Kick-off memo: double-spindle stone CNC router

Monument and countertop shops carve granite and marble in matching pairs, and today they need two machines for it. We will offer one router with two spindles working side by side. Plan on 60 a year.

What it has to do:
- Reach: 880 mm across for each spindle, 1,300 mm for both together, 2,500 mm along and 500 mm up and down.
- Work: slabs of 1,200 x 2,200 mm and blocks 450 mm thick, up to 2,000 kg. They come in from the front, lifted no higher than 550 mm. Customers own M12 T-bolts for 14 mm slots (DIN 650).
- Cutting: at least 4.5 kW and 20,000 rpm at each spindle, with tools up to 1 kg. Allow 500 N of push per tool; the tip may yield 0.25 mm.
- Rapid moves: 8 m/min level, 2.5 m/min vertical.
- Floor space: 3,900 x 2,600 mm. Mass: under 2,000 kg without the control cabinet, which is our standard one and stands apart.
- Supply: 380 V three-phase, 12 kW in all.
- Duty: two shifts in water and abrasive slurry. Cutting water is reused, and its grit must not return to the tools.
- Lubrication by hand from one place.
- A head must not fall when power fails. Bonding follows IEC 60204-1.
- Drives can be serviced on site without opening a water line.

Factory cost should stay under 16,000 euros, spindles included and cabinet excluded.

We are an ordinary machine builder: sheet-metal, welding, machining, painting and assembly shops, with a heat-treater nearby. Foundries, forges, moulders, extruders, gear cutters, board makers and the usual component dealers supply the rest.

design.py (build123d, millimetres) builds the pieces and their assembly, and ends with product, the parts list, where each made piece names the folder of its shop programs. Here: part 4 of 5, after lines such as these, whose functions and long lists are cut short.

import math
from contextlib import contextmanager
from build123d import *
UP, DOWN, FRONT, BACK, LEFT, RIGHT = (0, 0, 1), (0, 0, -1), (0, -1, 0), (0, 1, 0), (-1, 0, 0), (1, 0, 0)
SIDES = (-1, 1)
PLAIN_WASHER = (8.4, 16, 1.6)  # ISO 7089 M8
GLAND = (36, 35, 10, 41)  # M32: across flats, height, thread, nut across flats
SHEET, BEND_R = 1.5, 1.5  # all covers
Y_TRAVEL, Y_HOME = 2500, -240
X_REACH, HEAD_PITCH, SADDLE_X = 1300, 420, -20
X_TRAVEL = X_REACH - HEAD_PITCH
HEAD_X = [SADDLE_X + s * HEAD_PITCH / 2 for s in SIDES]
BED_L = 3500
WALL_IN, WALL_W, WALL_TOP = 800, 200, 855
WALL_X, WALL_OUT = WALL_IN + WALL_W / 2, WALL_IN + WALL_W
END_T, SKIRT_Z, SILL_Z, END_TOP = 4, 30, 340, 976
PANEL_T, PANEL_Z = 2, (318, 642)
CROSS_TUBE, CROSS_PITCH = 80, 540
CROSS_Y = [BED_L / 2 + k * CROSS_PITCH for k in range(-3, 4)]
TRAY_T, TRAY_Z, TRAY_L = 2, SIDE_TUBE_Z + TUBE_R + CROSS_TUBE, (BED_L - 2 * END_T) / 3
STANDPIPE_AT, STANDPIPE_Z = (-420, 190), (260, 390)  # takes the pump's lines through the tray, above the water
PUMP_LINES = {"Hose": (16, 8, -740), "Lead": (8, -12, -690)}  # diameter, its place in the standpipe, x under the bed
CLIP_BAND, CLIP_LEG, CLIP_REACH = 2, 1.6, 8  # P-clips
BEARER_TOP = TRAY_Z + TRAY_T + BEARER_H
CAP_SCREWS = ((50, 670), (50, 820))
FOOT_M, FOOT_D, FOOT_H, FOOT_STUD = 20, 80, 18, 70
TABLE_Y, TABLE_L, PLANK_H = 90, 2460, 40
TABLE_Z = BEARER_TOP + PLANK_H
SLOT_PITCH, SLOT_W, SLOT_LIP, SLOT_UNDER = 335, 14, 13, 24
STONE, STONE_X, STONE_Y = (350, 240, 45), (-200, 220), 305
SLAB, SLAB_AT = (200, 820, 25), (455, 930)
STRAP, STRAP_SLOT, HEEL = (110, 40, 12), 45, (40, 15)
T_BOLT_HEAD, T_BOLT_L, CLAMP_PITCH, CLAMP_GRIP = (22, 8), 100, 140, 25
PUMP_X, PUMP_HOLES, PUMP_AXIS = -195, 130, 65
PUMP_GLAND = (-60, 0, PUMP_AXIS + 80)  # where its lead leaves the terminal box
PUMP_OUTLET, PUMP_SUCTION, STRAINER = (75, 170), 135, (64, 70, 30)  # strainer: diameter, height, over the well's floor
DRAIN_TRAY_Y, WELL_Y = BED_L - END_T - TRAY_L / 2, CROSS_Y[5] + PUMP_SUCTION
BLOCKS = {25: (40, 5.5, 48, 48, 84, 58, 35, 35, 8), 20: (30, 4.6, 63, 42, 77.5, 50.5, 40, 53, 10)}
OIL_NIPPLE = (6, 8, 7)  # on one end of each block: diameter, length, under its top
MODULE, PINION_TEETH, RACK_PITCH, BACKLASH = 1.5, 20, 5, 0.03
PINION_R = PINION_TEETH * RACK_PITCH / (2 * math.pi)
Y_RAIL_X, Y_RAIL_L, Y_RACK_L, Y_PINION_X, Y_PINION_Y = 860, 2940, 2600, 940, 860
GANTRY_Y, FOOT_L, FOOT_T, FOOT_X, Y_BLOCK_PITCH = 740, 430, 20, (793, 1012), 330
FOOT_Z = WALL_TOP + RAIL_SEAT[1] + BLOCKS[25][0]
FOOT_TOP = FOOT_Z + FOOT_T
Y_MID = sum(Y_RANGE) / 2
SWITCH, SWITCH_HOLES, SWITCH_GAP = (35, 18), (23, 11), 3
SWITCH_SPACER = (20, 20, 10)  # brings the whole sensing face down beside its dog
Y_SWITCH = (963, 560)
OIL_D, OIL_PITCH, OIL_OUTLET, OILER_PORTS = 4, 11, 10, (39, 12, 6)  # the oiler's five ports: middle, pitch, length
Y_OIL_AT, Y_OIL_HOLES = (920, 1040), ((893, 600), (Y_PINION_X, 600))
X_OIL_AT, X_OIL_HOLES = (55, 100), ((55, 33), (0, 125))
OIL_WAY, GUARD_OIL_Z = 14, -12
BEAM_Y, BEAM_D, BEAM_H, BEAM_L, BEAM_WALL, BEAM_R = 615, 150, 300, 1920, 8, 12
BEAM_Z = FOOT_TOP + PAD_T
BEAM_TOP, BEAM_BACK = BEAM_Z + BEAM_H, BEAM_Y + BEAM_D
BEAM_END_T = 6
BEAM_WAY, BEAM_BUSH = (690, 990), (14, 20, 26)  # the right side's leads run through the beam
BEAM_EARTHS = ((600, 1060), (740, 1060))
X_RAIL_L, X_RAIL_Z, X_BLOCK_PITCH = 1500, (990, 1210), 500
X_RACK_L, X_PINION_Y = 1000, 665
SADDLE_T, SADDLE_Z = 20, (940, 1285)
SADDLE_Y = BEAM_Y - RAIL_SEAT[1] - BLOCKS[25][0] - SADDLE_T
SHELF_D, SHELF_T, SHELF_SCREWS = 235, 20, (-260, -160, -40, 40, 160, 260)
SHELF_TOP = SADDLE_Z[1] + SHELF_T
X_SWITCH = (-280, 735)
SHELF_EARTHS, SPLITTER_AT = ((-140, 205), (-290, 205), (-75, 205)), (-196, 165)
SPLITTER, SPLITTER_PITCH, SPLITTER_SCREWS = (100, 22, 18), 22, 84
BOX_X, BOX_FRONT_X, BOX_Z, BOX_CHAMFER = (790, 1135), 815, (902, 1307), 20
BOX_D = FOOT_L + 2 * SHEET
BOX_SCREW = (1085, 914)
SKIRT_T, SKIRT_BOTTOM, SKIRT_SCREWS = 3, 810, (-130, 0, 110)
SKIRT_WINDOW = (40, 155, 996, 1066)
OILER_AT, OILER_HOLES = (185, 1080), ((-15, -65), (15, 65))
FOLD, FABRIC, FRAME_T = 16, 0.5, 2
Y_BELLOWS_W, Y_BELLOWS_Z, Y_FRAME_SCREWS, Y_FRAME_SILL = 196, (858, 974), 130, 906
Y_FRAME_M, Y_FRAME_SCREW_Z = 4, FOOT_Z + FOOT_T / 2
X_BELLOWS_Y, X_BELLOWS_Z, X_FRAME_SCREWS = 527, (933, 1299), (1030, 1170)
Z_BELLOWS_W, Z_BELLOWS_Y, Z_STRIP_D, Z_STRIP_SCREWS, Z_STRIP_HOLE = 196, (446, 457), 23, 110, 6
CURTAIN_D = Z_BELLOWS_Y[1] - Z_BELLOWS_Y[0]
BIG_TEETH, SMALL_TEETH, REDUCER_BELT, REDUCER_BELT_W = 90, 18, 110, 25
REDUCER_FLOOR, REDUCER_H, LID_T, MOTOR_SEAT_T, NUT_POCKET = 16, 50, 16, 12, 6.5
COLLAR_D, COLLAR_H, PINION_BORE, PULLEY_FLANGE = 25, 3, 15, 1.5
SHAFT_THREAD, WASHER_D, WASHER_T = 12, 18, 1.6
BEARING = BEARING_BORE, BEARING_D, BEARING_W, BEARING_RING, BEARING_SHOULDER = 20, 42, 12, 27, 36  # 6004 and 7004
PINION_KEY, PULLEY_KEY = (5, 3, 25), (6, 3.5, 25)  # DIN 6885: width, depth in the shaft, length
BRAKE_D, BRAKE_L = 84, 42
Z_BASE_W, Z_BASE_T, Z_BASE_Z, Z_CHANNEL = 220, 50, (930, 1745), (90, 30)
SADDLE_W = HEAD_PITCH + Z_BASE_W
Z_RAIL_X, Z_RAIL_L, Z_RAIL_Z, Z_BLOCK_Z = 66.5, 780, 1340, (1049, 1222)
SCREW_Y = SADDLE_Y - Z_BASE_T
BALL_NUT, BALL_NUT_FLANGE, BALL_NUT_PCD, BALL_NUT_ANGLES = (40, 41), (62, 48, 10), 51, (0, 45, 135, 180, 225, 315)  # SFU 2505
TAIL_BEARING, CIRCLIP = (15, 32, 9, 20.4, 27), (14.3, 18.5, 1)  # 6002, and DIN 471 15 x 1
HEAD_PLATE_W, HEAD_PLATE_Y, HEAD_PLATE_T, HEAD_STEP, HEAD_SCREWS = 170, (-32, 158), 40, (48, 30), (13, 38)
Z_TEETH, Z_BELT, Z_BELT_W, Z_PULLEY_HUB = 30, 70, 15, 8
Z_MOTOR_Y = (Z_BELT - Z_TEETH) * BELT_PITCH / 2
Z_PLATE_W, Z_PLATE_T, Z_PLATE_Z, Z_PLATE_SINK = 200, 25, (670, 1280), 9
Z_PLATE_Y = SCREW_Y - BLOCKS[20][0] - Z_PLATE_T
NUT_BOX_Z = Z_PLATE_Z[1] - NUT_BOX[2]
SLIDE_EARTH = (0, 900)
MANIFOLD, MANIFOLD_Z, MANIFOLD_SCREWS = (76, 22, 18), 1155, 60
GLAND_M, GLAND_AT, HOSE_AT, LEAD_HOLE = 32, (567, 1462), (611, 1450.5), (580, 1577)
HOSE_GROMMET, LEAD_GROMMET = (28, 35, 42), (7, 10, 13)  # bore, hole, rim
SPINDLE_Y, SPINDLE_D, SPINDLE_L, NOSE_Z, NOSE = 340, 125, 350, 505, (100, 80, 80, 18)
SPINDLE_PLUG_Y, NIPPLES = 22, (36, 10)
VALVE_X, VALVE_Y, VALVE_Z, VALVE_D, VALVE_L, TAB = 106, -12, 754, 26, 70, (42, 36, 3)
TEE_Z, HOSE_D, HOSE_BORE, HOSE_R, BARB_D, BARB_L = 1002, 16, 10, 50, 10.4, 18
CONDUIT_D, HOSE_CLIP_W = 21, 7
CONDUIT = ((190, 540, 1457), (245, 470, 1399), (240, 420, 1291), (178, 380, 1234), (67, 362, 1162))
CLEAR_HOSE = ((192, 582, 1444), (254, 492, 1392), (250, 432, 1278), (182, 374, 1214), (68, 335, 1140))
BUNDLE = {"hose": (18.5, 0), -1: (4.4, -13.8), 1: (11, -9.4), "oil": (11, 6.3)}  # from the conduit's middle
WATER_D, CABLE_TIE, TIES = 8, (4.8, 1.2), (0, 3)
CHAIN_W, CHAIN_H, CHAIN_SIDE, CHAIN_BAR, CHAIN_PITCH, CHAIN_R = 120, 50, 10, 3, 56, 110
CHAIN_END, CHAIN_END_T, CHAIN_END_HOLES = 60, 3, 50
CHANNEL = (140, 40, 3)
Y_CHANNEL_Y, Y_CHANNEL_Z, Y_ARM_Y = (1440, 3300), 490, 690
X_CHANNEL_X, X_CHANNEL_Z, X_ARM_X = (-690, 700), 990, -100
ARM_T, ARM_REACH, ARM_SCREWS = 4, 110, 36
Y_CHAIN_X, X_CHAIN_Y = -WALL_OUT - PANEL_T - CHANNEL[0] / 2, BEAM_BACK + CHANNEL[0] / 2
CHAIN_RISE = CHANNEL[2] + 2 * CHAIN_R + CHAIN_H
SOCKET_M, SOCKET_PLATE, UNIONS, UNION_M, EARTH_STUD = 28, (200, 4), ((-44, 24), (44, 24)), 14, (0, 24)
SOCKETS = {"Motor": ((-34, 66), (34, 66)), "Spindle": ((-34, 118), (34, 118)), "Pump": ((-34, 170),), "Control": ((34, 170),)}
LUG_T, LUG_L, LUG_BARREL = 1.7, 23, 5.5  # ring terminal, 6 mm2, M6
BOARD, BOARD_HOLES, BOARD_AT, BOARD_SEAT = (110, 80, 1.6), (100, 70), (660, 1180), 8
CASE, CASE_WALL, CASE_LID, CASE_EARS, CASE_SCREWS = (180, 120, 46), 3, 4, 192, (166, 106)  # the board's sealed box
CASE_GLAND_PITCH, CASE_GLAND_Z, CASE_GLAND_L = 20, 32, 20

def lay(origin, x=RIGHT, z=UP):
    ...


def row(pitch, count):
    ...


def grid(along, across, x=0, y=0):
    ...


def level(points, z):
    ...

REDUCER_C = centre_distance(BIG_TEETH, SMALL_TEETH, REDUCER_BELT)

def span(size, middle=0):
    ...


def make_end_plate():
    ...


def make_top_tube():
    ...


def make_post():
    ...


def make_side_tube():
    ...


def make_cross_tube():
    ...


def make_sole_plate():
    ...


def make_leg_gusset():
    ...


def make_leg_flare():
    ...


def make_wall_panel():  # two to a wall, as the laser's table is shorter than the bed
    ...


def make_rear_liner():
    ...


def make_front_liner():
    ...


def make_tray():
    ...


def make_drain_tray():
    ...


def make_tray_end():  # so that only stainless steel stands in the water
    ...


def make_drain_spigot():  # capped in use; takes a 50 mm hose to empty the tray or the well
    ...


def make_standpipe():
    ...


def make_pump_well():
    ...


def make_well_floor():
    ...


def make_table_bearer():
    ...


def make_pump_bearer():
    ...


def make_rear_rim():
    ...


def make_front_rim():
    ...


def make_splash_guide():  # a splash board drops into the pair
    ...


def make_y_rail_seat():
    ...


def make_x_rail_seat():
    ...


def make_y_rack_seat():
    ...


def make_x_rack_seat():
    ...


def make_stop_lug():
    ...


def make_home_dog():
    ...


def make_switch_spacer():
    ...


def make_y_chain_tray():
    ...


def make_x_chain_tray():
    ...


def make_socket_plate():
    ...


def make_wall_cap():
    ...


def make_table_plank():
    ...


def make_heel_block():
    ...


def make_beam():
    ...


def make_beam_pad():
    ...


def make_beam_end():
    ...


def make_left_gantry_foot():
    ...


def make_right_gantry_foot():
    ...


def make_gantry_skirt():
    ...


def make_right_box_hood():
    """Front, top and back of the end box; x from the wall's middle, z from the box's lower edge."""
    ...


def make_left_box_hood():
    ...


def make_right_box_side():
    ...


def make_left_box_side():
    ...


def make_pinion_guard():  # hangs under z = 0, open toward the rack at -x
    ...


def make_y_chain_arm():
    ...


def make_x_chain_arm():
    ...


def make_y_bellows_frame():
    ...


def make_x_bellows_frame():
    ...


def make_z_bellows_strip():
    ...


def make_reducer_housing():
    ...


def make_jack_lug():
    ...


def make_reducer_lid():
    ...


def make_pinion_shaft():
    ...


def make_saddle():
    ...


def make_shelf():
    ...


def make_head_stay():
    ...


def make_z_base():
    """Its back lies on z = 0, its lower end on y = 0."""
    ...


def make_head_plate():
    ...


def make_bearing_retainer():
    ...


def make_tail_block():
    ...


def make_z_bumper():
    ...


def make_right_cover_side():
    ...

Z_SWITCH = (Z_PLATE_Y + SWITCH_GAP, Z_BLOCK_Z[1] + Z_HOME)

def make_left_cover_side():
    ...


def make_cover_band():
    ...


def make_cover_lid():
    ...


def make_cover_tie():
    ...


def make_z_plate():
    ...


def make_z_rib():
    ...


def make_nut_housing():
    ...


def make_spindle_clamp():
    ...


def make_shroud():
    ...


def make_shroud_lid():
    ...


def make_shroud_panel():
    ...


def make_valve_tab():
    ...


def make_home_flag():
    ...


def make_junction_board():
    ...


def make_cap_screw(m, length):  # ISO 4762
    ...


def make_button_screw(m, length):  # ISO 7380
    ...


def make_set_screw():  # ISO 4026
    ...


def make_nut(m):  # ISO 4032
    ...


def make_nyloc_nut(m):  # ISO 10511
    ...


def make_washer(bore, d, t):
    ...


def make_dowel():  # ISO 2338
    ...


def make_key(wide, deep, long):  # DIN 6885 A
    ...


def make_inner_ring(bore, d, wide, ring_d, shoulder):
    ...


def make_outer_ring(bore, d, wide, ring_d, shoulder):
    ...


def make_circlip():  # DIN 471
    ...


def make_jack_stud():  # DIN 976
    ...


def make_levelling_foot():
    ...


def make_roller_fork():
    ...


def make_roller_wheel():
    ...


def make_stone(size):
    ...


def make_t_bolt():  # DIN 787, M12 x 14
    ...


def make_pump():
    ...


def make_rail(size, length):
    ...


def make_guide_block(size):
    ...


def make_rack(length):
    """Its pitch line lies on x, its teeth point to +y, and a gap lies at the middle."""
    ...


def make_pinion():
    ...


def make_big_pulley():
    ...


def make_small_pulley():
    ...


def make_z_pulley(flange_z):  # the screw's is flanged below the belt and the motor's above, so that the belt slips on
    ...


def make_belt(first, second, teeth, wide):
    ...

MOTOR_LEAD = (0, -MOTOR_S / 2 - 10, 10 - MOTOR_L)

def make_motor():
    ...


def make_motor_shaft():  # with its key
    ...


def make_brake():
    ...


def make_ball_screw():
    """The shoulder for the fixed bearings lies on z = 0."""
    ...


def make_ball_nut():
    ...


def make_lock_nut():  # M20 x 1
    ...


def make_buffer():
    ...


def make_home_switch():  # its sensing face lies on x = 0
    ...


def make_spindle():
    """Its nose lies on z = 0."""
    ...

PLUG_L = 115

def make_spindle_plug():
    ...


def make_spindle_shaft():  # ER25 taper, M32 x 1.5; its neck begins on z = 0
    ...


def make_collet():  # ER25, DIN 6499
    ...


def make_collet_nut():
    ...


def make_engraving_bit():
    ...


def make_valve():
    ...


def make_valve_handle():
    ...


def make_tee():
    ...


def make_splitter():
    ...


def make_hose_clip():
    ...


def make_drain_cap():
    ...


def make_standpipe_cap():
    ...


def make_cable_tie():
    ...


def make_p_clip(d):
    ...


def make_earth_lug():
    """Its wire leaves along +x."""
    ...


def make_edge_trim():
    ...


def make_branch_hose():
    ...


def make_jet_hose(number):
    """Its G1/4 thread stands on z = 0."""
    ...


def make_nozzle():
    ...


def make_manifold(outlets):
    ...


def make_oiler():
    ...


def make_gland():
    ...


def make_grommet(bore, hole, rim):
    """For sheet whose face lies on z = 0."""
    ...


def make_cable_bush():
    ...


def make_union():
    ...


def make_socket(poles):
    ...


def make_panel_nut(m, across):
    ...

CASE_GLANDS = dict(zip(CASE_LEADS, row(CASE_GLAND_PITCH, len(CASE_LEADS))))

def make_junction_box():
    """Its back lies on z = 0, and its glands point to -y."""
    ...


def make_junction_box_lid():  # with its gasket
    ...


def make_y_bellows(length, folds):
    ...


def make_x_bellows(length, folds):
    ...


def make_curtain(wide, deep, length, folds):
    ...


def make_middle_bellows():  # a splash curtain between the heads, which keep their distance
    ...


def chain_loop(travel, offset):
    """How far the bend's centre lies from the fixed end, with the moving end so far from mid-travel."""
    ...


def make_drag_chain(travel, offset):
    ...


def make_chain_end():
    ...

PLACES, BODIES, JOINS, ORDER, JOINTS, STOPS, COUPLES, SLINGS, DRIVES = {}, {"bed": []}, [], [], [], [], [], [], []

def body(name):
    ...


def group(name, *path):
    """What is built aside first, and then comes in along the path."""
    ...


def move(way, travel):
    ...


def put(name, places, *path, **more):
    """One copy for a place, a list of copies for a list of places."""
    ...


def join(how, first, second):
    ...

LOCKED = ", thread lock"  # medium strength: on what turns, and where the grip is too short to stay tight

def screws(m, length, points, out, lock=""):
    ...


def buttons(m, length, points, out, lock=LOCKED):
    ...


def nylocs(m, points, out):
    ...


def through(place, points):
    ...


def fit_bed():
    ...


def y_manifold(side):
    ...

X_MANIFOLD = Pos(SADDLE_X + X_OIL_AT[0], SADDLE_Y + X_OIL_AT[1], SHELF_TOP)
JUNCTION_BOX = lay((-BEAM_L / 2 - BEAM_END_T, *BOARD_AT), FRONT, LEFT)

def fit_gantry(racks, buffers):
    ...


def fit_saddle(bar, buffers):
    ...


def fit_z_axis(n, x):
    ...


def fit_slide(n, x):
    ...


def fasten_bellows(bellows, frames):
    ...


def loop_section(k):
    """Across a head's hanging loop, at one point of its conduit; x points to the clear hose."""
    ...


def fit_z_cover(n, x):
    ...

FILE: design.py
def fit_chain(name, arm, fixed, moving, place, offset, hanger, out):
    """A drag chain from the body `fixed` to `moving`; its arm is screwed to the face that looks `out`."""
    with body(moving):
        put(arm, hanger, move(out, 200))
        screws(6, 16, through(hanger, [(ARM_T, y, 0) for y in span(ARM_SCREWS)]), out, LOCKED)
    for holder, end, way, t in ((fixed, place, UP, CHANNEL[2]), (moving, place * lay((offset, 0, CHAIN_RISE - CHANNEL[2]), RIGHT, DOWN), DOWN, ARM_T)):
        with body(holder):
            put(name + " end", end, move(way, 60), move(out, 200))
            put("Button screw M6x16", [end * Pos(0, y, CHAIN_END_T) for y in span(CHAIN_END_HOLES)], move(way, 60), move(out, 200))
            nylocs(6, through(end, [(0, y, -t) for y in span(CHAIN_END_HOLES)]), -Vector(way))
    with body(moving):
        put(name, place, in_place="threaded")


def fit_way_covers(saddle):
    for s in SIDES:
        inward, outward = (-s, 0, 0), (s, 0, 0)
        frames = []
        for holder, x, way, length in (("gantry", s * BEAM_L / 2, inward, 8), ("saddle", SADDLE_X + s * SADDLE_W / 2, outward, 12)):
            with body(holder):
                frames.append(put("X bellows frame", lay((x + (way[0] - 1) * FRAME_T / 2, X_BELLOWS_Y, X_BELLOWS_Z[0]), BACK, RIGHT), move(way, 20), move(UP, 600)))
                buttons(5, length, [(x + way[0] * FRAME_T, SADDLE_Y + SADDLE_T / 2, z) for z in X_FRAME_SCREWS], way)
        with body("saddle"):
            start = FRAME_T + min(s * BEAM_L / 2, SADDLE_X + s * SADDLE_W / 2)
            bellows = put("Left X bellows" if s < 0 else "Right X bellows", lay((start, X_BELLOWS_Y, X_BELLOWS_Z[0]), BACK, RIGHT), move(UP, 500))
        fasten_bellows(bellows, frames)
        SLINGS.append([bellows, "gantry", "saddle"])
        with body("gantry"):
            face = s * (FOOT_X[0] - SKIRT_T)
            put("Gantry skirt", lay((min(face, s * FOOT_X[0]), GANTRY_Y, 0), BACK, RIGHT), move(inward, 20), move(BACK, 600))
            buttons(5, 12, [(face, GANTRY_Y + y, Y_FRAME_SCREW_Z) for y in SKIRT_SCREWS], inward)
            if s < 0:
                put("Oiler", lay((face, GANTRY_Y + OILER_AT[0], OILER_AT[1]), BACK, RIGHT), move(BACK, 100))
                holes = [(GANTRY_Y + OILER_AT[0] + y, OILER_AT[1] + z) for y, z in OILER_HOLES]
                buttons(5, 16, [(face + 3, *p) for p in holes], RIGHT, "")
                nylocs(5, [(face - SKIRT_T, *p) for p in holes], LEFT)
                put("Edge trim", lay((face - SKIRT_T, GANTRY_Y + sum(SKIRT_WINDOW[:2]) / 2, sum(SKIRT_WINDOW[2:]) / 2), BACK, RIGHT), move(RIGHT, 20))
            side = "Left" if s < 0 else "Right"
            with group(side.lower() + " box", move(UP, 500)):
                hood = put(side + " box hood", Pos(s * WALL_X, GANTRY_Y, BOX_Z[0]))
                join("weld", hood, put(side + " box side", lay((s * BOX_X[1], GANTRY_Y, BOX_Z[0]), (0, s, 0), outward), move(outward, 50)))
                buttons(5, 10, [(s * BOX_SCREW[0], GANTRY_Y - BOX_D / 2, BOX_SCREW[1])], FRONT)
                nylocs(5, [(s * BOX_SCREW[0], GANTRY_Y - BOX_D / 2 + SHEET, BOX_SCREW[1])], BACK)
        for u, name in zip(SIDES, ("Front Y bellows", "Rear Y bellows")):
            faces, frames = (BED_L / 2 + u * (BED_L / 2 - END_T), GANTRY_Y + u * BOX_D / 2), []
            for holder, y, way, length in (("bed", faces[0], -u, 6), ("gantry", faces[1], u, 12)):
                with body(holder):
                    frames.append(put("Y bellows frame", lay((s * WALL_X, y + (way + s) * FRAME_T / 2, Y_BELLOWS_Z[0]), outward, (0, -s, 0)), (0, way * 20, 0), move(UP, 200)))
                    buttons(Y_FRAME_M, length, [(x, y + way * FRAME_T, Y_FRAME_SCREW_Z) for x in span(Y_FRAME_SCREWS, s * WALL_X)], (0, way, 0))
            with body("gantry"):
                bellows = put(name, lay((s * WALL_X, max(faces) - FRAME_T, Y_BELLOWS_Z[0]), RIGHT, FRONT), move(UP, 200))
            fasten_bellows(bellows, frames)
            SLINGS.append([bellows, "bed", "gantry"])
        middle, half = s * (WALL_X - PANEL_T / 2), (WALL_W + PANEL_T) / 2 + SHEET
        put("Wall cap", Pos(middle, -BEND_R, PANEL_Z[1]), move(FRONT, 150))
        for u in SIDES:
            buttons(5, 10, [(middle + u * half, y, z) for y, z in CAP_SCREWS], (u, 0, 0))
    with body("saddle"):
        fasten_bellows(put("Middle bellows", Pos(SADDLE_X, SADDLE_Y - CURTAIN_D, SADDLE_Z[0]), move(FRONT, 150)), saddle)


def fit_work():
    """Two stones under four straps, and a spare slab."""
    top, back = TABLE_Z + STONE[2], STONE_Y + STONE[1] / 2 - CLAMP_GRIP + STRAP[0] / 2
    bridges = [lay((sum(STONE_X) / 2, y, top)) for y in span(CLAMP_PITCH, STONE_Y)]
    bolts = [(0, y) for y in span(CLAMP_PITCH, STONE_Y)[::-1]] + [(s * SLOT_PITCH, back) for s in SIDES]
    stones = put("Stone", [Pos(x, STONE_Y, TABLE_Z) for x in STONE_X], move(BACK, 1000), move(UP, 700))
    for x, y in bolts:
        way_in = TABLE_Y + TABLE_L + 40 if x else TABLE_Y + T_BOLT_HEAD[0] / 2  # from the open rear end, or through the entry at the front
        put("T-bolt", Pos(x, y, TABLE_Z - SLOT_LIP), (0, way_in - y, 0), move(UP, 100))
    join("rests", put("Slab", Pos(*SLAB_AT, TABLE_Z), move(BACK, 900), move(UP, 600)), "Table plank-4")
    heels = put("Heel block", [lay((s * SLOT_PITCH, back + (STRAP[0] - HEEL[1]) / 2, TABLE_Z + STONE[2] / 2), UP, FRONT) for s in SIDES], move(UP, 60))
    join("rests", [heels[0], heels[0], heels[1], heels[1]], [f"Table plank-{k}" for k in range(1, 5)])  # then held down by their straps
    straps = put("Clamp strap", bridges[:1], move(UP, 45), move(FRONT, 400))
    straps += put("Clamp strap", bridges[1:] + [lay((s * SLOT_PITCH, back, top), BACK) for s in SIDES], move(UP, 45), move(BACK, 900), move(UP, 600))
    for strap in straps[:2]:
        join("rests", strap, stones)  # its nut draws it down on both stones with 2.5 kN, and friction holds it
    put("Nut M12", [Pos(x, y, top + STRAP[2]) for x, y in bolts], move(UP, 35))


JET_NAMES = ("First jet hose", "Second jet hose", "Third jet hose", "Fourth jet hose")


def fit_all():
    racks, buffers = fit_bed()
    with body("gantry"):
        bar, buffers = fit_gantry(racks, buffers)
    with body("saddle"):
        saddle = fit_saddle(bar, buffers)
        for n, x in enumerate(HEAD_X, 1):
            fit_z_axis(n, x)
            with body(f"slide {n}"):
                fit_slide(n, x)
    fit_chain("Y chain", "Y chain arm", "bed", "gantry", lay((Y_CHAIN_X, Y_ARM_Y + Y_MID, Y_CHANNEL_Z + CHANNEL[2]), BACK), -Y_MID, lay((-FOOT_X[1], Y_ARM_Y, Y_FRAME_SCREW_Z), LEFT), LEFT)
    fit_chain("X chain", "X chain arm", "gantry", "saddle", Pos(X_ARM_X, X_CHAIN_Y, X_CHANNEL_Z + CHANNEL[2]), SADDLE_X, lay((SADDLE_X + X_ARM_X, SADDLE_Y + SHELF_D, SHELF_TOP - SHELF_T / 2), BACK), BACK)
    fit_way_covers(saddle)
    with body("saddle"):
        for n, x in enumerate(HEAD_X, 1):
            fit_z_cover(n, x)
    fit_work()


fit_all()


# ---------------------------------------------------------------- cables and hoses
# A way is a list of corners (body, point) or (body, point, bend radius).
HARNESS_Y, HARNESS_Z, RISER_X, RISER_Z, COVER_WAY_Z, UNDER_BED_Z = 590, 1155, SADDLE_X + X_ARM_X - 90, 1380, 1530, 170
COVER_WAY_X = (HEAD_X[0] - 85, HEAD_X[1] - 85)
BOARD_PLUGS = {"trunk": (-20, -22), "brake 1": (18, -22), "brake 2": (36, -22), **dict(zip(("left", "right", "cross", "z1", "z2"), ((x, 22) for x in row(18, 5))))}


def on(name, *points):
    return [(name, p) for p in points]


def harness():
    """The middle line of the bundle: Y chain, left end box, X chain, saddle."""
    y_low, x_low = Y_CHANNEL_Z + CHANNEL[2] + CHAIN_H / 2, X_CHANNEL_Z + CHANNEL[2] + CHAIN_H / 2
    y_far, x_far, wide = Y_ARM_Y + Y_MID + chain_loop(Y_TRAVEL, -Y_MID) + CHAIN_R, X_ARM_X + chain_loop(X_TRAVEL, SADDLE_X) + CHAIN_R, 2 * CHAIN_R
    return [("bed", (Y_CHAIN_X, Y_ARM_Y + Y_MID - CHAIN_END / 2, y_low)), ("bed", (Y_CHAIN_X, y_far, y_low), wide), ("gantry", (Y_CHAIN_X, y_far, y_low + wide), wide),
            *on("gantry", (Y_CHAIN_X, HARNESS_Y, y_low + wide), (Y_CHAIN_X, HARNESS_Y, HARNESS_Z), (Y_CHAIN_X, X_CHAIN_Y, HARNESS_Z), (-930, X_CHAIN_Y, HARNESS_Z), (-860, X_CHAIN_Y, x_low)),
            ("gantry", (x_far, X_CHAIN_Y, x_low), wide), ("saddle", (x_far, X_CHAIN_Y, x_low + wide), wide), *on("saddle", (RISER_X, X_CHAIN_Y, x_low + wide), (RISER_X, X_CHAIN_Y, RISER_Z))]


def lane(across, up):
    """A cable's own way in the bundle, so far from its middle line."""
    line, offset = harness(), Vector(across, 0, up)
    points = [Vector(corner[1]) for corner in line]
    ways = [(b - a).normalized() for a, b in zip(points, points[1:])]
    corners = []
    for corner, point, a, b in zip(line, points, ways[:1] + ways, ways + ways[-1:]):
        mitre = offset - a * (offset.dot(a + b) / a.dot(a + b))
        corners.append((corner[0], tuple(point + mitre), *corner[2:]))
        offset = mitre - b * mitre.dot(b)
    return corners


def rounded(corners, radius=60):
    points = [Vector(corner[1]) for corner in corners]
    ways = [(b - a).normalized() for a, b in zip(points, points[1:])]
    room = [(b - a).length * (1 if k in (0, len(ways) - 1) else 0.5) for k, (a, b) in enumerate(zip(points, points[1:]))]
    way = [(corners[0][0], points[0], ways[0])]
    for k, (name, _, *r) in enumerate(corners[1:-1], 1):
        reach = min((r or [radius])[0] * math.tan(math.radians(ways[k - 1].get_angle(ways[k])) / 2), room[k - 1], room[k])
        way += [(name, points[k] - ways[k - 1] * reach, ways[k - 1]), (name, points[k] + ways[k] * reach, ways[k])]
    way.append((corners[-1][0], points[-1], ways[-1]))
    return [p for p, q in zip(way, way[1:]) if (p[1] - q[1]).length > 2] + way[-1:]


def hanging(n, start, loop, end):
    """From the side of a Z cover, in a free loop, down onto the slide."""
    x = HEAD_X[n - 1]
    points = [Vector(x + u, y, z) for u, y, z in (start, *loop, end)]
    ways = [Vector(RIGHT), *((b - a).normalized() for a, b in zip(points, points[2:])), Vector(DOWN)]
    return [("saddle" if k < 3 else f"slide {n}", p, w) for k, (p, w) in enumerate(zip(points, ways))]


def cable(d, finish, *parts):
    way = [p for part in parts for p in part]
    way = [p for p, q in zip(way, way[1:]) if (p[1] - q[1]).length > 2] + way[-1:]
    return {"d": d, "finish": finish, "through": [[name, [round(v, 1) for v in p], [round(v, 3) for v in w]] for name, p, w in way]}


def from_plate(hole, way):
    x, z = Y_CHAIN_X + hole[0], Y_CHANNEL_Z + hole[1]
    _, (u, y, v) = way[0]
    return on("bed", (x, Y_CHANNEL_Y[0] + 19, z), (x, Y_CHANNEL_Y[0] + 55, z), (u, y - 10, v)) + way[1:]


def from_board(name, way):
    """From its plug, down through its gland in the junction box."""
    (u, v), gland = BOARD_PLUGS[name], CASE_GLANDS[name]
    points = [(u, v, BOARD_SEAT + BOARD[2] + 8), (u, v, CASE_GLAND_Z), (gland, 15 - CASE[1] / 2, CASE_GLAND_Z), (gland, -CASE[1] / 2 - CASE_GLAND_L - 20, CASE_GLAND_Z)]
    return on("gantry", *through(JUNCTION_BOX, points)) + way


def to_x_chain(name, across):
    """From the board, up beside the box, and into the bundle."""
    way, x = from_board(name, []), Y_CHAIN_X + 30
    _, y, z = way[-1][1]
    return way + on("gantry", (x, y, z), (x, y, HARNESS_Z)) + lane(across, -8)[5:]


def into_cover(n, way, *points):
    x, y = COVER_WAY_X[n - 1], SADDLE_Y + SHELF_D + 20 + (way[-1][1][1] - X_CHAIN_Y) / 2
    return way + on("saddle", (x, y, RISER_Z), (x, y, COVER_WAY_Z), *[(HEAD_X[n - 1] + u, v, w) for u, v, w in points])


def through_beam(way, off, *points):
    """From the left end box through the hollow beam into the right one."""
    y, z, floor, end = BEAM_WAY[0] + off, BEAM_WAY[1], BEAM_Z + BEAM_WALL + 4, BEAM_L / 2 - 20
    return way + on("gantry", (way[-1][1][0], y, z), (-end, y, z), (150 - end, y, floor), (end - 150, y, floor), (end, y, z), (points[0][0], y, z), *points)


def under_bed(start, line, beside, top):
    """From the pump down the standpipe, forward in clips under the cross tubes, and up beside the chain tray."""
    d, off, x = PUMP_LINES[line]
    u, y, z, turn = STANDPIPE_AT[0] + off, DRAIN_TRAY_Y + STANDPIPE_AT[1], TRAY_Z - CROSS_TUBE - CLIP_BAND - d / 2, Y_CHANNEL_Y[0] + 60
    side = Y_CHAIN_X - CHANNEL[0] / 2 - beside
    return on("bed", *start, (u, y, start[-1][2]), (u, y, z), (x, y, z), (x, CROSS_Y[3] - 60, z), (x, turn, UNDER_BED_Z), (side, turn, UNDER_BED_Z), (side, turn, top))


def lug_end(name, point, way, out):
    """The mouth of an earth lug's barrel, and a point straight behind it."""
    mouth = Vector(point) + Vector(way) * (LUG_L - 5) + Vector(out) * (LUG_BARREL / 2)
    return on(name, tuple(mouth), tuple(mouth + Vector(way) * 25))


def tied(name, count=len(CONDUIT)):
    """The points of a hose or tube that is tied to the conduit."""
    return [through(loop_section(k), [(*BUNDLE[name], 0)])[0] for k in range(count)]


def oil_port(k):
    x, y, z = SKIRT_T - FOOT_X[0] + OILER_PORTS[0] + row(OILER_PORTS[1], 5)[k], GANTRY_Y + OILER_AT[0], OILER_AT[1] - 50 - OILER_PORTS[2]
    return x, y, z


def oil_through_chain(k):
    """From one of the oiler's ports to the saddle."""
    (x, y, z), way, low = oil_port(k), lane(24 + 6 * k, 8), X_CHANNEL_Z + 10
    return on("gantry", (x, y, z), (x, y, low), (x, way[7][1][1], low), (X_CHANNEL_X[0] + 80, *way[7][1][1:])) + way[8:]


def manifold_ports(place, count):
    """Its inlet, and its outlets from left to right."""
    inlet, *outlets = through(place, level([(0, MANIFOLD[1] / 2), *((x, -MANIFOLD[1] / 2 - OIL_OUTLET) for x in row(OIL_PITCH, count))], MANIFOLD[2] / 2))
    return inlet, outlets


def y_oil_lines(s):
    """Under the beam to one side's distributor, and through the foot to both blocks and the pinion."""
    (u, y, z), outlets = manifold_ports(y_manifold(s), 3)
    port, low, inner, corner = oil_port(s > 0), FOOT_TOP + 10, s * (FOOT_X[0] - 15), (BEAM_BACK + CHANNEL[2] + 3, X_CHANNEL_Z + CHANNEL[2] + OIL_D / 2)
    if s < 0:
        feed = [port, (*port[:2], low)]
    else:  # in the corner of the chain's tray
        feed = [port, (*port[:2], corner[1]), (port[0], *corner), (inner, *corner), (inner, corner[0], low)]
    lines = [feed + [(inner, BEAM_BACK - 40, low), (inner + s * 27, y + 40, low), (inner + s * 27, y, low), (inner + s * 27, y, z + 25), (u, y, z + 25), (u, y, z)]]
    down = lambda outlet, x, y, z: [outlet, (*outlet[:2], outlet[2] - 20), (x, y, FOOT_TOP + 20), (x, y, z)]
    (x, y), z = Y_OIL_HOLES[0], FOOT_Z - OIL_NIPPLE[2]
    for way, outlet in zip(SIDES, outlets[::s]):
        nipple, u = GANTRY_Y + way * ((Y_BLOCK_PITCH - BLOCKS[25][4]) / 2 - OIL_NIPPLE[1]), s * (x + 2.5 * way)
        lines.append(down(outlet, u, y, z) + [(u, nipple - 25 * way, z), (s * Y_RAIL_X, nipple - 25 * way, z), (s * Y_RAIL_X, nipple, z)])
    (x, y), z = Y_OIL_HOLES[1], FOOT_Z + GUARD_OIL_Z
    lines.append(down(outlets[::s][2], s * x, y, z) + [(s * x, Y_PINION_Y - PINION_R - MODULE - 2, z)])
    return [on("gantry", *line) for line in lines]


def x_oil_lines():
    """To the distributor on the shelf, and down through the shelf to the four blocks and the pinion."""
    (x, y, top), (first, *outlets) = manifold_ports(X_MANIFOLD, 5)
    lines = [oil_through_chain(2) + on("saddle", (x, SADDLE_Y + SHELF_D + 20, RISER_Z), (x, y + 50, top), (x, y, top))]
    (x, y), behind = X_OIL_HOLES[0], SADDLE_Y + SADDLE_T + OIL_NIPPLE[2]
    for outlet, (u, v), (s, z) in zip(outlets, grid(4.5, 4.5, SADDLE_X + x, SADDLE_Y + y), [(s, z) for s in SIDES for z in X_RAIL_Z]):
        nipple = SADDLE_X + s * ((X_BLOCK_PITCH - BLOCKS[25][4]) / 2 - OIL_NIPPLE[1])
        lines.append(on("saddle", outlet, (u, v, top), (u, v, SADDLE_Z[1] - 15), (u, behind, SADDLE_Z[1] - 40), (u, behind, z), (nipple, behind, z)))
    x, y, z = SADDLE_X + X_OIL_HOLES[1][0], SADDLE_Y + X_OIL_HOLES[1][1], SADDLE_Z[1] + GUARD_OIL_Z
    lines.append(on("saddle", first, (first[0], first[1] - 20, top), (x, first[1] - 20, top + 10), (x, y, top + 10), (x, y, z), (HEAD_X[1] - PINION_R - MODULE - 2, y, z)))
    return lines


def z_oil_lines(n):
    """From a slide's distributor, through its plate, to the four blocks and the ball nut."""
    y, z, behind = Z_PLATE_Y - MANIFOLD[2] / 2, MANIFOLD_Z - 20, Z_PLATE_Y + Z_PLATE_T + OIL_NIPPLE[2]
    reach, flange_z = BLOCKS[20][4] / 2 + OIL_NIPPLE[1], NUT_BOX_Z - BALL_NUT_FLANGE[2] / 2
    to_lower, to_upper = [(Z_RAIL_X, behind, Z_BLOCK_Z[0] + reach)], [(Z_RAIL_X, behind, Z_BLOCK_Z[1] - reach)]
    to_nut = [(39, behind, z), (39, SCREW_Y - 12, z + 30), (39, SCREW_Y - 12, flange_z), (28.6, SCREW_Y - 12, flange_z)]
    ways = [(s, *way) for s in SIDES for way in ((2, 1.5, 2.3, to_upper), (1, 1.5, -2.3, to_lower))] + [(-1, 0, -2.6, 0, to_nut)]
    lines = []
    for s, k, across, up, end in ways:
        low = z - 35 + 5 * k
        way = [(k * OIL_PITCH, y, z), (k * OIL_PITCH, y, low), (45, y - 15, low), *[(Z_RAIL_X + across, v, z + up) for v in (y - 15, behind)], *end]
        lines.append(on(f"slide {n}", *[(HEAD_X[n - 1] + s * u, v, w) for u, v, w in way]))
    return lines


def all_cables():
    black, grey, clear, amber, earth = "black rubber", "grey plastic", "#b9b6ac plastic", "#d8c9a0 plastic", "#7fa818 plastic"
    side, plug_z, lead_z = Z_BASE_W / 2 + SHEET, NOSE_Z + SPINDLE_L + 4 + PLUG_L, REDUCER_H + MOTOR_SEAT_T - MOTOR_LEAD[2]
    motor_x, switch_z, switch_x = Y_PINION_X + REDUCER_C, FOOT_Z - SWITCH_SPACER[2] - SWITCH[1] / 2, Y_SWITCH[0] + SWITCH[0]
    (motors, z_motors), (signals,), (pump_socket,) = SOCKETS["Motor"], SOCKETS["Control"], SOCKETS["Pump"]
    cables = []
    run = lambda d, finish, corners, *more: cables.append(cable(d, finish, rounded(corners), *more))

    way = lane(0, -8)[:4]
    x, y, _ = way[-1][1]
    run(8, grey, from_plate(motors, way) + on("gantry", (x, y, FOOT_TOP + lead_z), (-motor_x, y + 120, FOOT_TOP + lead_z), (-motor_x, Y_PINION_Y + MOTOR_LEAD[1], FOOT_TOP + lead_z)))
    behind = Y_PINION_Y - MOTOR_LEAD[1]
    way = from_plate(motors, lane(-10, -8)[:4])
    way += on("gantry", (*way[-1][1][:2], BEAM_WAY[1]))
    run(8, grey, through_beam(way, -3, *level(((WALL_OUT, BEAM_WAY[0] - 3), (WALL_OUT, behind + 30), (motor_x, behind + 30), (motor_x, behind)), FOOT_TOP + lead_z)))
    lead = (HEAD_X[1] + MOTOR_LEAD[1], X_PINION_Y + REDUCER_C, SHELF_TOP + lead_z)
    run(8, grey, from_plate(motors, lane(-20, -8)) + on("saddle", (COVER_WAY_X[1], lead[1], RISER_Z), (COVER_WAY_X[1], *lead[1:]), lead))
    way = lane(34, 8)[:4]
    run(8, grey, from_board("trunk", on("gantry", (*way[-1][1][:2], BEAM_WAY[1])) + from_plate(signals, way)[::-1]))
    run(4, black, from_board("left", on("gantry", (-FOOT_X[1] - 6, Y_SWITCH[1], BEAM_WAY[1]), (-FOOT_X[1] - 6, Y_SWITCH[1], switch_z), (-switch_x, Y_SWITCH[1], switch_z))))
    way = from_board("right", on("gantry", (-FOOT_X[1], BEAM_WAY[0] + 4.5, BEAM_WAY[1] + 50)))
    run(4, black, through_beam(way, 4.5, *[(FOOT_X[1] + 6, Y_SWITCH[1], z) for z in (BEAM_WAY[1], switch_z)], (switch_x, Y_SWITCH[1], switch_z)))
    x, y, z = SADDLE_X + X_SWITCH[0], X_SWITCH[1] - SWITCH[0], SADDLE_Z[1] - SWITCH_SPACER[2] - SWITCH[1] / 2
    run(4, black, to_x_chain("cross", 39)[:-1] + on("saddle", (x + 45, BEAM_BACK + 25, z), (x + 45, y - 18, z), (x, y - 18, z), (x, y, z)))
    pump = through(Pos(PUMP_X, CROSS_Y[5], BEARER_TOP), [PUMP_GLAND])[0]
    x, z = Y_CHAIN_X + pump_socket[0], Y_CHANNEL_Z + pump_socket[1]
    run(8, black, under_bed([pump, (pump[0] - 100, *pump[1:])], "Lead", 26, z) + on("bed", (x, Y_CHANNEL_Y[0] + 60, z), (x, Y_CHANNEL_Y[0] + 19, z)))

    stud, beam_end = (Y_CHAIN_X + EARTH_STUD[0], Y_CHANNEL_Y[0], Y_CHANNEL_Z + EARTH_STUD[1]), -BEAM_L / 2 - BEAM_END_T
    shelf_lugs = [lug_end("saddle", (SADDLE_X + x, SADDLE_Y + y, SHELF_TOP), BACK, UP) for x, y in SHELF_EARTHS]
    way = lane(46, 8)[:4]
    run(6, earth, lug_end("bed", stud, UP, BACK) + way + on("gantry", (*way[-1][1][:2], BEAM_WAY[1] - 30)) + lug_end("gantry", (beam_end, *BEAM_EARTHS[0]), DOWN, LEFT)[::-1])
    way = lane(0, -8)[7:11]
    way = on("gantry", (beam_end - 3, way[0][1][1], BEAM_EARTHS[1][1])) + way + on("saddle", (*way[-1][1][:2], SHELF_TOP + 3))
    run(6, earth, lug_end("gantry", (beam_end, *BEAM_EARTHS[1]), BACK, LEFT) + way + shelf_lugs[0][::-1])

    outlet, coolant = (PUMP_X, CROSS_Y[5] + PUMP_OUTLET[0], BEARER_TOP + PUMP_OUTLET[1]), lane(-40, 6)
    barbs = [(x, SADDLE_Y + SPLITTER_AT[1], SHELF_TOP + SPLITTER[2] + BARB_L) for x in [SADDLE_X + SPLITTER_AT[0] + u for u in row(SPLITTER_PITCH, 3)]]
    arch = barbs[1][2] + 60
    supply = under_bed([outlet, (*outlet[:2], outlet[2] + 55)], "Hose", 10, Y_CHANNEL_Z + 70) + coolant[:-1]
    run(HOSE_D, clear, supply + on("saddle", (*coolant[-1][1][:2], arch), (*barbs[1][:2], arch), barbs[1]))
    branches = ([barbs[0], (*barbs[0][:2], HOSE_AT[1])], [barbs[2], (*barbs[2][:2], arch), (HEAD_X[1] - 60, barbs[2][1], arch)])
    water = {}
    for n, x in enumerate(HEAD_X, 1):
        exit_at = lambda y, z: ((-10, y + 90, COVER_WAY_Z), (-10, y, z), (side, y, z))
        mouth, plug = (side + GLAND[1], *GLAND_AT), (0, SPINDLE_Y + SPINDLE_PLUG_Y, plug_z)
        run(12, black, into_cover(n, from_plate(SOCKETS["Spindle"][n - 1], lane(14 * n - 36, 8)), *exit_at(*GLAND_AT)), hanging(n, mouth, CONDUIT, plug))
        cables.append(cable(CONDUIT_D, black, hanging(n, mouth, CONDUIT, plug)))
        lug = lug_end(f"slide {n}", (x + SLIDE_EARTH[0], Z_PLATE_Y, SLIDE_EARTH[1]), UP, FRONT)[::-1]
        way = shelf_lugs[n] + on("saddle", (*shelf_lugs[n][1][1][:2], RISER_Z))
        run(4, earth, into_cover(n, way, *exit_at(GLAND_AT[0] + 8, GLAND_AT[1])), hanging(n, mouth, CONDUIT, (10, plug[1] + 22, plug_z + 30)), rounded(on(f"slide {n}", (x + 10, plug[1] + 22, plug_z + 30), (x + 10, plug[1] + 22, plug_z)) + lug))
        y, z = HOSE_AT[0] - 6, HOSE_AT[1]
        run(HOSE_D, clear, on("saddle", *branches[n - 1], (x - 8, y, z), (x + side, y, z)), hanging(n, (side, y, z), tied("hose", 4) + [CLEAR_HOSE[4]], (0, SPINDLE_Y + VALVE_Y, TEE_Z + 14 + BARB_L)))
        for s in SIDES:
            y, z = HOSE_AT[0] + 7, HOSE_AT[1] + 5 * s
            loop = tied(s) + [(s * NIPPLES[0], SPINDLE_Y + NIPPLES[1] + 25, TEE_Z + 20)]
            water[n, s] = exit_at(y, z), hanging(n, (side, y, z), loop, (s * NIPPLES[0], SPINDLE_Y + NIPPLES[1], NOSE_Z + SPINDLE_L + 25))
        z = Z_BASE_Z[1] + HEAD_PLATE_T - MOTOR_SEAT_T + MOTOR_LEAD[2]
        y = SCREW_Y + Z_MOTOR_Y
        run(8, grey, into_cover(n, from_plate(z_motors, lane(-20 - 10 * n, -8)), (85, y + 110, z), (85, y, z), (-MOTOR_LEAD[1], y, z)))
        z -= 10 + BRAKE_L / 2
        run(5, grey, into_cover(n, to_x_chain(f"brake {n}", 4 + 7 * n), (0, y + 120, z), (0, y + BRAKE_D / 2, z)))
        u, y = -side - SWITCH[1] / 2, Z_SWITCH[0] + SWITCH[0]
        run(4, black, into_cover(n, to_x_chain(f"z{n}", 19 + 7 * n), (-70, *LEAD_HOLE), (u - 8, *LEAD_HOLE), (u, y + 50, Z_SWITCH[1]), (u, y, Z_SWITCH[1])))
        y, z = HOSE_AT[0], HOSE_AT[1] + 11
        loop = tied("oil", 4) + [(50, Z_PLATE_Y - 20, MANIFOLD_Z + 50)]
        run(OIL_D, amber, into_cover(n, oil_through_chain(2 + n), *exit_at(y, z)), hanging(n, (side, y, z), loop, (0, Z_PLATE_Y - MANIFOLD[2] / 2, MANIFOLD_Z + MANIFOLD[1] / 2)))
    for line in (*y_oil_lines(-1), *y_oil_lines(1), *x_oil_lines(), *z_oil_lines(1), *z_oil_lines(2)):
        cables.append(cable(OIL_D, amber, rounded(line, 3 * OIL_D)))
    for n, s, union in ((1, -1, UNIONS[0]), (2, 1, UNIONS[1])):  # the spindles' water runs through both in turn
        run(WATER_D, clear, into_cover(n, from_plate(union, lane(12 * n - 5, 8)), *water[n, s][0]), water[n, s][1])
    start = on("saddle", (RISER_X, SADDLE_Y + SHELF_D, RISER_Z))
    link = into_cover(1, start, *water[1, 1][0])[:0:-1] + into_cover(2, start, *water[2, -1][0])[1:]
    cables.append(cable(WATER_D, clear, [(name, p, -w) for name, p, w in water[1, 1][1][::-1]], rounded(link), water[2, -1][1]))
    return cables


def placed(name, piece):
    return [place * piece for place in PLACES[name]]


if __name__ == "__main__":
    assembly = Compound(children=[
        *placed("Sole plate", make_sole_plate()),  # Sole plate
        *placed("Post", make_post()),  # Post
        *placed("Side tube", make_side_tube()),  # Side tube
        *placed("Cross tube", make_cross_tube()),  # Cross tube
        *placed("Top tube", make_top_tube()),  # Top tube
        *placed("End plate", make_end_plate()),  # End plate
        *placed("Leg gusset", make_leg_gusset()),  # Leg gusset
        *placed("Leg flare", make_leg_flare()),  # Leg flare
        *placed("Wall panel", make_wall_panel()),  # Wall panel
        *placed("Tray", make_tray()),  # Tray
        *placed("Drain tray", make_drain_tray()),  # Drain tray
        *placed("Tray end", make_tray_end()),  # Tray end
        *placed("Pump well", make_pump_well()),  # Pump well
        *placed("Well floor", make_well_floor()),  # Well floor
        *placed("Standpipe", make_standpipe()),  # Standpipe
        *placed("Drain spigot", make_drain_spigot()),  # Drain spigot
        *placed("Table bearer", make_table_bearer()),  # Table bearer
        *placed("Pump bearer", make_pump_bearer()),  # Pump bearer
        *placed("Front liner", make_front_liner()),  # Front liner
        *placed("Rear liner", make_rear_liner()),  # Rear liner
        *placed("Front rim", make_front_rim()),  # Front rim
        *placed("Rear rim", make_rear_rim()),  # Rear rim
        *placed("Splash guide", make_splash_guide()),  # Splash guide
        *placed("Y rail seat", make_y_rail_seat()),  # Y rail seat
        *placed("Y rack seat", make_y_rack_seat()),  # Y rack seat
        *placed("Stop lug", make_stop_lug()),  # Stop lug
        *placed("Home dog", make_home_dog()),  # Home dog
        *placed("Y chain tray", make_y_chain_tray()),  # Y chain tray
        *placed("Socket plate", make_socket_plate()),  # Socket plate
        *placed("Levelling foot", make_levelling_foot()),  # Levelling foot
        *placed("Foot nut", make_nut(FOOT_M)),  # Foot nut
        *placed("Earth lug", make_earth_lug()),  # Earth lug
        *placed("Cap screw M6x16", make_cap_screw(6, 16)),  # Cap screw M6x16
        *placed("Nyloc nut M6", make_nyloc_nut(6)),  # Nyloc nut M6
        *placed("Motor socket", make_socket(12)),  # Motor socket
        *placed("Socket nut", make_panel_nut(SOCKET_M, 34)),  # Socket nut
        *placed("Spindle socket", make_socket(4)),  # Spindle socket
        *placed("Pump socket", make_socket(4)),  # Pump socket
        *placed("Control socket", make_socket(12)),  # Control socket
        *placed("Water union", make_union()),  # Water union
        *placed("Union nut", make_panel_nut(UNION_M, 17)),  # Union nut
        *placed("Hose P-clip", make_p_clip(16)),  # Hose P-clip
        *placed("Button screw M5x8, thread lock", make_button_screw(5, 8)),  # Button screw M5x8, thread lock
        *placed("Lead P-clip", make_p_clip(8)),  # Lead P-clip
        *placed("Drain cap", make_drain_cap()),  # Drain cap
        *placed("Standpipe cap", make_standpipe_cap()),  # Standpipe cap
        *placed("Table plank", make_table_plank()),  # Table plank
        *placed("Cap screw M6x12, thread lock", make_cap_screw(6, 12)),  # Cap screw M6x12, thread lock
        *placed("Pump", make_pump()),  # Pump
        *placed("Hose end", make_washer(HOSE_BORE, HOSE_D, BARB_L)),  # Hose end

        *placed("Roller wheel", make_roller_wheel()),  # Roller wheel
        *placed("Roller fork", make_roller_fork()),  # Roller fork
        *placed("Button screw M6x10, thread lock", make_button_screw(6, 10)),  # Button screw M6x10, thread lock
        *placed("Y rail", make_rail(25, Y_RAIL_L)),  # Y rail
        *placed("Cap screw M6x25", make_cap_screw(6, 25)),  # Cap screw M6x25
        *placed("Y rack", make_rack(Y_RACK_L)),  # Y rack
        *placed("Buffer", make_buffer()),  # Buffer
        *placed("Y block", make_guide_block(25)),  # Y block
        *placed("Beam", make_beam()),  # Beam
        *placed("Beam pad", make_beam_pad()),  # Beam pad
        *placed("Beam end", make_beam_end()),  # Beam end
        *placed("X rail seat", make_x_rail_seat()),  # X rail seat
        *placed("X rack seat", make_x_rack_seat()),  # X rack seat
        *placed("X chain tray", make_x_chain_tray()),  # X chain tray
        *placed("Dowel", make_dowel()),  # Dowel
        *placed("Left gantry foot", make_left_gantry_foot()),  # Left gantry foot
        *placed("Cap screw M10x25", make_cap_screw(10, 25)),  # Cap screw M10x25
        *placed("Home switch", make_home_switch()),  # Home switch
        *placed("Switch spacer", make_switch_spacer()),  # Switch spacer
        *placed("Cap screw M3x35", make_cap_screw(3, 35)),  # Cap screw M3x35
        *placed("Cap screw M3x25", make_cap_screw(3, 25)),  # Cap screw M3x25
        *placed("Pinion guard", make_pinion_guard()),  # Pinion guard
        *placed("Button screw M4x10, thread lock", make_button_screw(4, 10)),  # Button screw M4x10, thread lock
        *placed("Cable bush", make_cable_bush()),  # Cable bush
        *placed("Y oil manifold", make_manifold(3)),  # Y oil manifold
        *placed("Cap screw M5x25", make_cap_screw(5, 25)),  # Cap screw M5x25
        *placed("Right gantry foot", make_right_gantry_foot()),  # Right gantry foot
        *placed("Cap screw M6x20", make_cap_screw(6, 20)),  # Cap screw M6x20
        *placed("Reducer housing", make_reducer_housing()),  # Reducer housing
        *placed("Pinion bearing inner ring", make_inner_ring(*BEARING)),  # Pinion bearing inner ring
        *placed("Pinion bearing outer ring", make_outer_ring(*BEARING)),  # Pinion bearing outer ring
        *placed("Pinion shaft", make_pinion_shaft()),  # Pinion shaft
        *placed("Pinion key", make_key(*PINION_KEY)),  # Pinion key
        *placed("Pulley key", make_key(*PULLEY_KEY)),  # Pulley key
        *placed("Big pulley", make_big_pulley()),  # Big pulley
        *placed("Pinion", make_pinion()),  # Pinion
        *placed("Pinion washer", make_washer(6.4, WASHER_D, WASHER_T)),  # Pinion washer
        *placed("Button screw M6x12, thread lock", make_button_screw(6, 12)),  # Button screw M6x12, thread lock
        *placed("Reducer belt", make_belt(BIG_TEETH, SMALL_TEETH, REDUCER_BELT, REDUCER_BELT_W)),  # Reducer belt
        *placed("Reducer lid", make_reducer_lid()),  # Reducer lid
        *placed("Motor", make_motor()),  # Motor
        *placed("Motor shaft", make_motor_shaft()),  # Motor shaft
        *placed("Small pulley", make_small_pulley()),  # Small pulley
        *placed("Set screw M4x6, thread lock", make_set_screw()),  # Set screw M4x6, thread lock
        *placed("Nut M6", make_nut(6)),  # Nut M6
        *placed("Cap screw M6x30", make_cap_screw(6, 30)),  # Cap screw M6x30
        *placed("Cap screw M8x80", make_cap_screw(8, 80)),  # Cap screw M8x80
        *placed("Washer M8", make_washer(*PLAIN_WASHER)),  # Washer M8
        *placed("Jack stud, thread lock", make_jack_stud()),  # Jack stud, thread lock
        *placed("Nut M8", make_nut(8)),  # Nut M8
        *placed("Jack lug", make_jack_lug()),  # Jack lug
        *placed("Cap screw M6x35", make_cap_screw(6, 35)),  # Cap screw M6x35
        *placed("X rail", make_rail(25, X_RAIL_L)),  # X rail
        *placed("X rack", make_rack(X_RACK_L)),  # X rack
        *placed("Button screw M6x8, thread lock", make_button_screw(6, 8)),  # Button screw M6x8, thread lock
        *placed("Junction board", make_junction_board()),  # Junction board
        *placed("Junction box", make_junction_box()),  # Junction box
        *placed("Junction box lid", make_junction_box_lid()),  # Junction box lid
        *placed("Button screw M4x8", make_button_screw(4, 8)),  # Button screw M4x8
        *placed("Button screw M3x10", make_button_screw(3, 10)),  # Button screw M3x10
        *placed("Button screw M3x6", make_button_screw(3, 6)),  # Button screw M3x6
        *placed("X block", make_guide_block(25)),  # X block
        *placed("Saddle", make_saddle()),  # Saddle
        *placed("Shelf", make_shelf()),  # Shelf
        *placed("Head stay", make_head_stay()),  # Head stay
        *placed("Cap screw M8x40", make_cap_screw(8, 40)),  # Cap screw M8x40
        *placed("Water splitter", make_splitter()),  # Water splitter
        *placed("Cap screw M5x30", make_cap_screw(5, 30)),  # Cap screw M5x30
        *placed("Z base", make_z_base()),  # Z base
        *placed("Tail block", make_tail_block()),  # Tail block
        *placed("Z bumper", make_z_bumper()),  # Z bumper
        *placed("Z rail", make_rail(20, Z_RAIL_L)),  # Z rail
        *placed("Cap screw M5x20", make_cap_screw(5, 20)),  # Cap screw M5x20
        *placed("Cap screw M6x40", make_cap_screw(6, 40)),  # Cap screw M6x40
        *placed("Z block", make_guide_block(20)),  # Z block
        *placed("Ball screw", make_ball_screw()),  # Ball screw
        *placed("Ball nut", make_ball_nut()),  # Ball nut
        *placed("Nut housing", make_nut_housing()),  # Nut housing
        *placed("Tail bearing inner ring", make_inner_ring(*TAIL_BEARING)),  # Tail bearing inner ring
        *placed("Tail bearing outer ring", make_outer_ring(*TAIL_BEARING)),  # Tail bearing outer ring
        *placed("Circlip", make_circlip()),  # Circlip
        *placed("Head plate", make_head_plate()),  # Head plate
        *placed("Z motor", make_motor()),  # Z motor
        *placed("Z brake", make_brake()),  # Z brake
        *placed("Z motor shaft", make_motor_shaft()),  # Z motor shaft
        *placed("Z pulley", make_z_pulley(Z_PULLEY_HUB)),  # Z pulley
        *placed("Z motor pulley", make_z_pulley(Z_PULLEY_HUB + PULLEY_FLANGE + Z_BELT_W + 2)),  # Z motor pulley
        *placed("Cap screw M8x45", make_cap_screw(8, 45)),  # Cap screw M8x45
        *placed("Thrust bearing inner ring", make_inner_ring(*BEARING)),  # Thrust bearing inner ring
        *placed("Thrust bearing outer ring", make_outer_ring(*BEARING)),  # Thrust bearing outer ring
        *placed("Lock nut", make_lock_nut()),  # Lock nut
        *placed("Bearing retainer", make_bearing_retainer()),  # Bearing retainer
        *placed("Cap screw M5x16", make_cap_screw(5, 16)),  # Cap screw M5x16
        *placed("Z belt", make_belt(Z_TEETH, Z_TEETH, Z_BELT, Z_BELT_W)),  # Z belt
        *placed("Z plate", make_z_plate()),  # Z plate
        *placed("Z rib", make_z_rib()),  # Z rib
        *placed("Cap screw M6x30, thread lock", make_cap_screw(6, 30)),  # Cap screw M6x30, thread lock
        *placed("Spindle clamp", make_spindle_clamp()),  # Spindle clamp
        *placed("Spindle", make_spindle()),  # Spindle
        *placed("Spindle shaft", make_spindle_shaft()),  # Spindle shaft
        *placed("Cap screw M8x60", make_cap_screw(8, 60)),  # Cap screw M8x60
        *placed("Collet", make_collet()),  # Collet
        *placed("Collet nut", make_collet_nut()),  # Collet nut
        *placed("Engraving bit", make_engraving_bit()),  # Engraving bit
        *placed("Spindle plug", make_spindle_plug()),  # Spindle plug
        *placed("Home flag", make_home_flag()),  # Home flag
        *placed("Oil manifold", make_manifold(5)),  # Oil manifold
        *placed("Shroud", make_shroud()),  # Shroud
        *placed("Shroud lid", make_shroud_lid()),  # Shroud lid
        *placed("Valve tab", make_valve_tab()),  # Valve tab
        *placed("Shroud panel", make_shroud_panel()),  # Shroud panel
        *placed("Button screw M5x10, thread lock", make_button_screw(5, 10)),  # Button screw M5x10, thread lock
        *placed("Valve", make_valve()),  # Valve
        *placed("Valve handle", make_valve_handle()),  # Valve handle
        *placed("First jet hose", make_jet_hose(0)),  # First jet hose
        *placed("Nozzle", make_nozzle()),  # Nozzle
        *placed("Second jet hose", make_jet_hose(1)),  # Second jet hose
        *placed("Hose tee", make_tee()),  # Hose tee
        *placed("Branch hose", make_branch_hose()),  # Branch hose
        *placed("Hose clip", make_hose_clip()),  # Hose clip
        *placed("Third jet hose", make_jet_hose(2)),  # Third jet hose
        *placed("Fourth jet hose", make_jet_hose(3)),  # Fourth jet hose
        *placed("Y chain arm", make_y_chain_arm()),  # Y chain arm
        *placed("Cap screw M6x16, thread lock", make_cap_screw(6, 16)),  # Cap screw M6x16, thread lock
        *placed("Y chain end", make_chain_end()),  # Y chain end
        *placed("Button screw M6x16", make_button_screw(6, 16)),  # Button screw M6x16
        *placed("Y chain", make_drag_chain(Y_TRAVEL, -Y_MID)),  # Y chain
        *placed("X chain arm", make_x_chain_arm()),  # X chain arm
        *placed("X chain end", make_chain_end()),  # X chain end
        *placed("X chain", make_drag_chain(X_TRAVEL, SADDLE_X)),  # X chain
        *placed("X bellows frame", make_x_bellows_frame()),  # X bellows frame
        *placed("Button screw M5x12, thread lock", make_button_screw(5, 12)),  # Button screw M5x12, thread lock
        *placed("Left X bellows", make_x_bellows((BEAM_L - SADDLE_W) / 2 + SADDLE_X - 2 * FRAME_T, 36)),  # Left X bellows
        *placed("Gantry skirt", make_gantry_skirt()),  # Gantry skirt
        *placed("Oiler", make_oiler()),  # Oiler
        *placed("Button screw M5x16", make_button_screw(5, 16)),  # Button screw M5x16
        *placed("Nyloc nut M5", make_nyloc_nut(5)),  # Nyloc nut M5
        *placed("Edge trim", make_edge_trim()),  # Edge trim
        *placed("Left box hood", make_left_box_hood()),  # Left box hood
        *placed("Left box side", make_left_box_side()),  # Left box side
        *placed("Y bellows frame", make_y_bellows_frame()),  # Y bellows frame
        *placed("Button screw M4x6, thread lock", make_button_screw(4, 6)),  # Button screw M4x6, thread lock
        *placed("Button screw M4x12, thread lock", make_button_screw(4, 12)),  # Button screw M4x12, thread lock
        *placed("Front Y bellows", make_y_bellows(GANTRY_Y - BOX_D / 2 - END_T - 2 * FRAME_T, 104)),  # Front Y bellows
        *placed("Rear Y bellows", make_y_bellows(BED_L - GANTRY_Y - BOX_D / 2 - END_T - 2 * FRAME_T, 80)),  # Rear Y bellows
        *placed("Wall cap", make_wall_cap()),  # Wall cap
        *placed("Right X bellows", make_x_bellows((BEAM_L - SADDLE_W) / 2 - SADDLE_X - 2 * FRAME_T, 36)),  # Right X bellows
        *placed("Right box hood", make_right_box_hood()),  # Right box hood
        *placed("Right box side", make_right_box_side()),  # Right box side
        *placed("Middle bellows", make_middle_bellows()),  # Middle bellows
        *placed("Z bellows strip", make_z_bellows_strip()),  # Z bellows strip
        *placed("Z bellows", make_curtain(Z_BELLOWS_W, CURTAIN_D, Z_BASE_Z[1] + HEAD_STEP[1] - Z_PLATE_Z[1] - FRAME_T, 24)),  # Z bellows
        *placed("Cover band", make_cover_band()),  # Cover band
        *placed("Left cover side", make_left_cover_side()),  # Left cover side
        *placed("Right cover side", make_right_cover_side()),  # Right cover side
        *placed("Cover tie", make_cover_tie()),  # Cover tie
        *placed("Cover lid", make_cover_lid()),  # Cover lid
        *placed("Cable tie", make_cable_tie()),  # Cable tie
        *placed("Conduit gland", make_gland()),  # Conduit gland
        *placed("Conduit gland nut", make_panel_nut(GLAND_M, GLAND[3])),  # Conduit gland nut
        *placed("Hose grommet", make_grommet(*HOSE_GROMMET)),  # Hose grommet
        *placed("Lead grommet", make_grommet(*LEAD_GROMMET)),  # Lead grommet
        *placed("Nyloc nut M3", make_nyloc_nut(3)),  # Nyloc nut M3
        *placed("Stone", make_stone(STONE)),  # Stone
        *placed("T-bolt", make_t_bolt()),  # T-bolt
        *placed("Slab", make_stone(SLAB)),  # Slab
        *placed("Heel block", make_heel_block()),  # Heel block
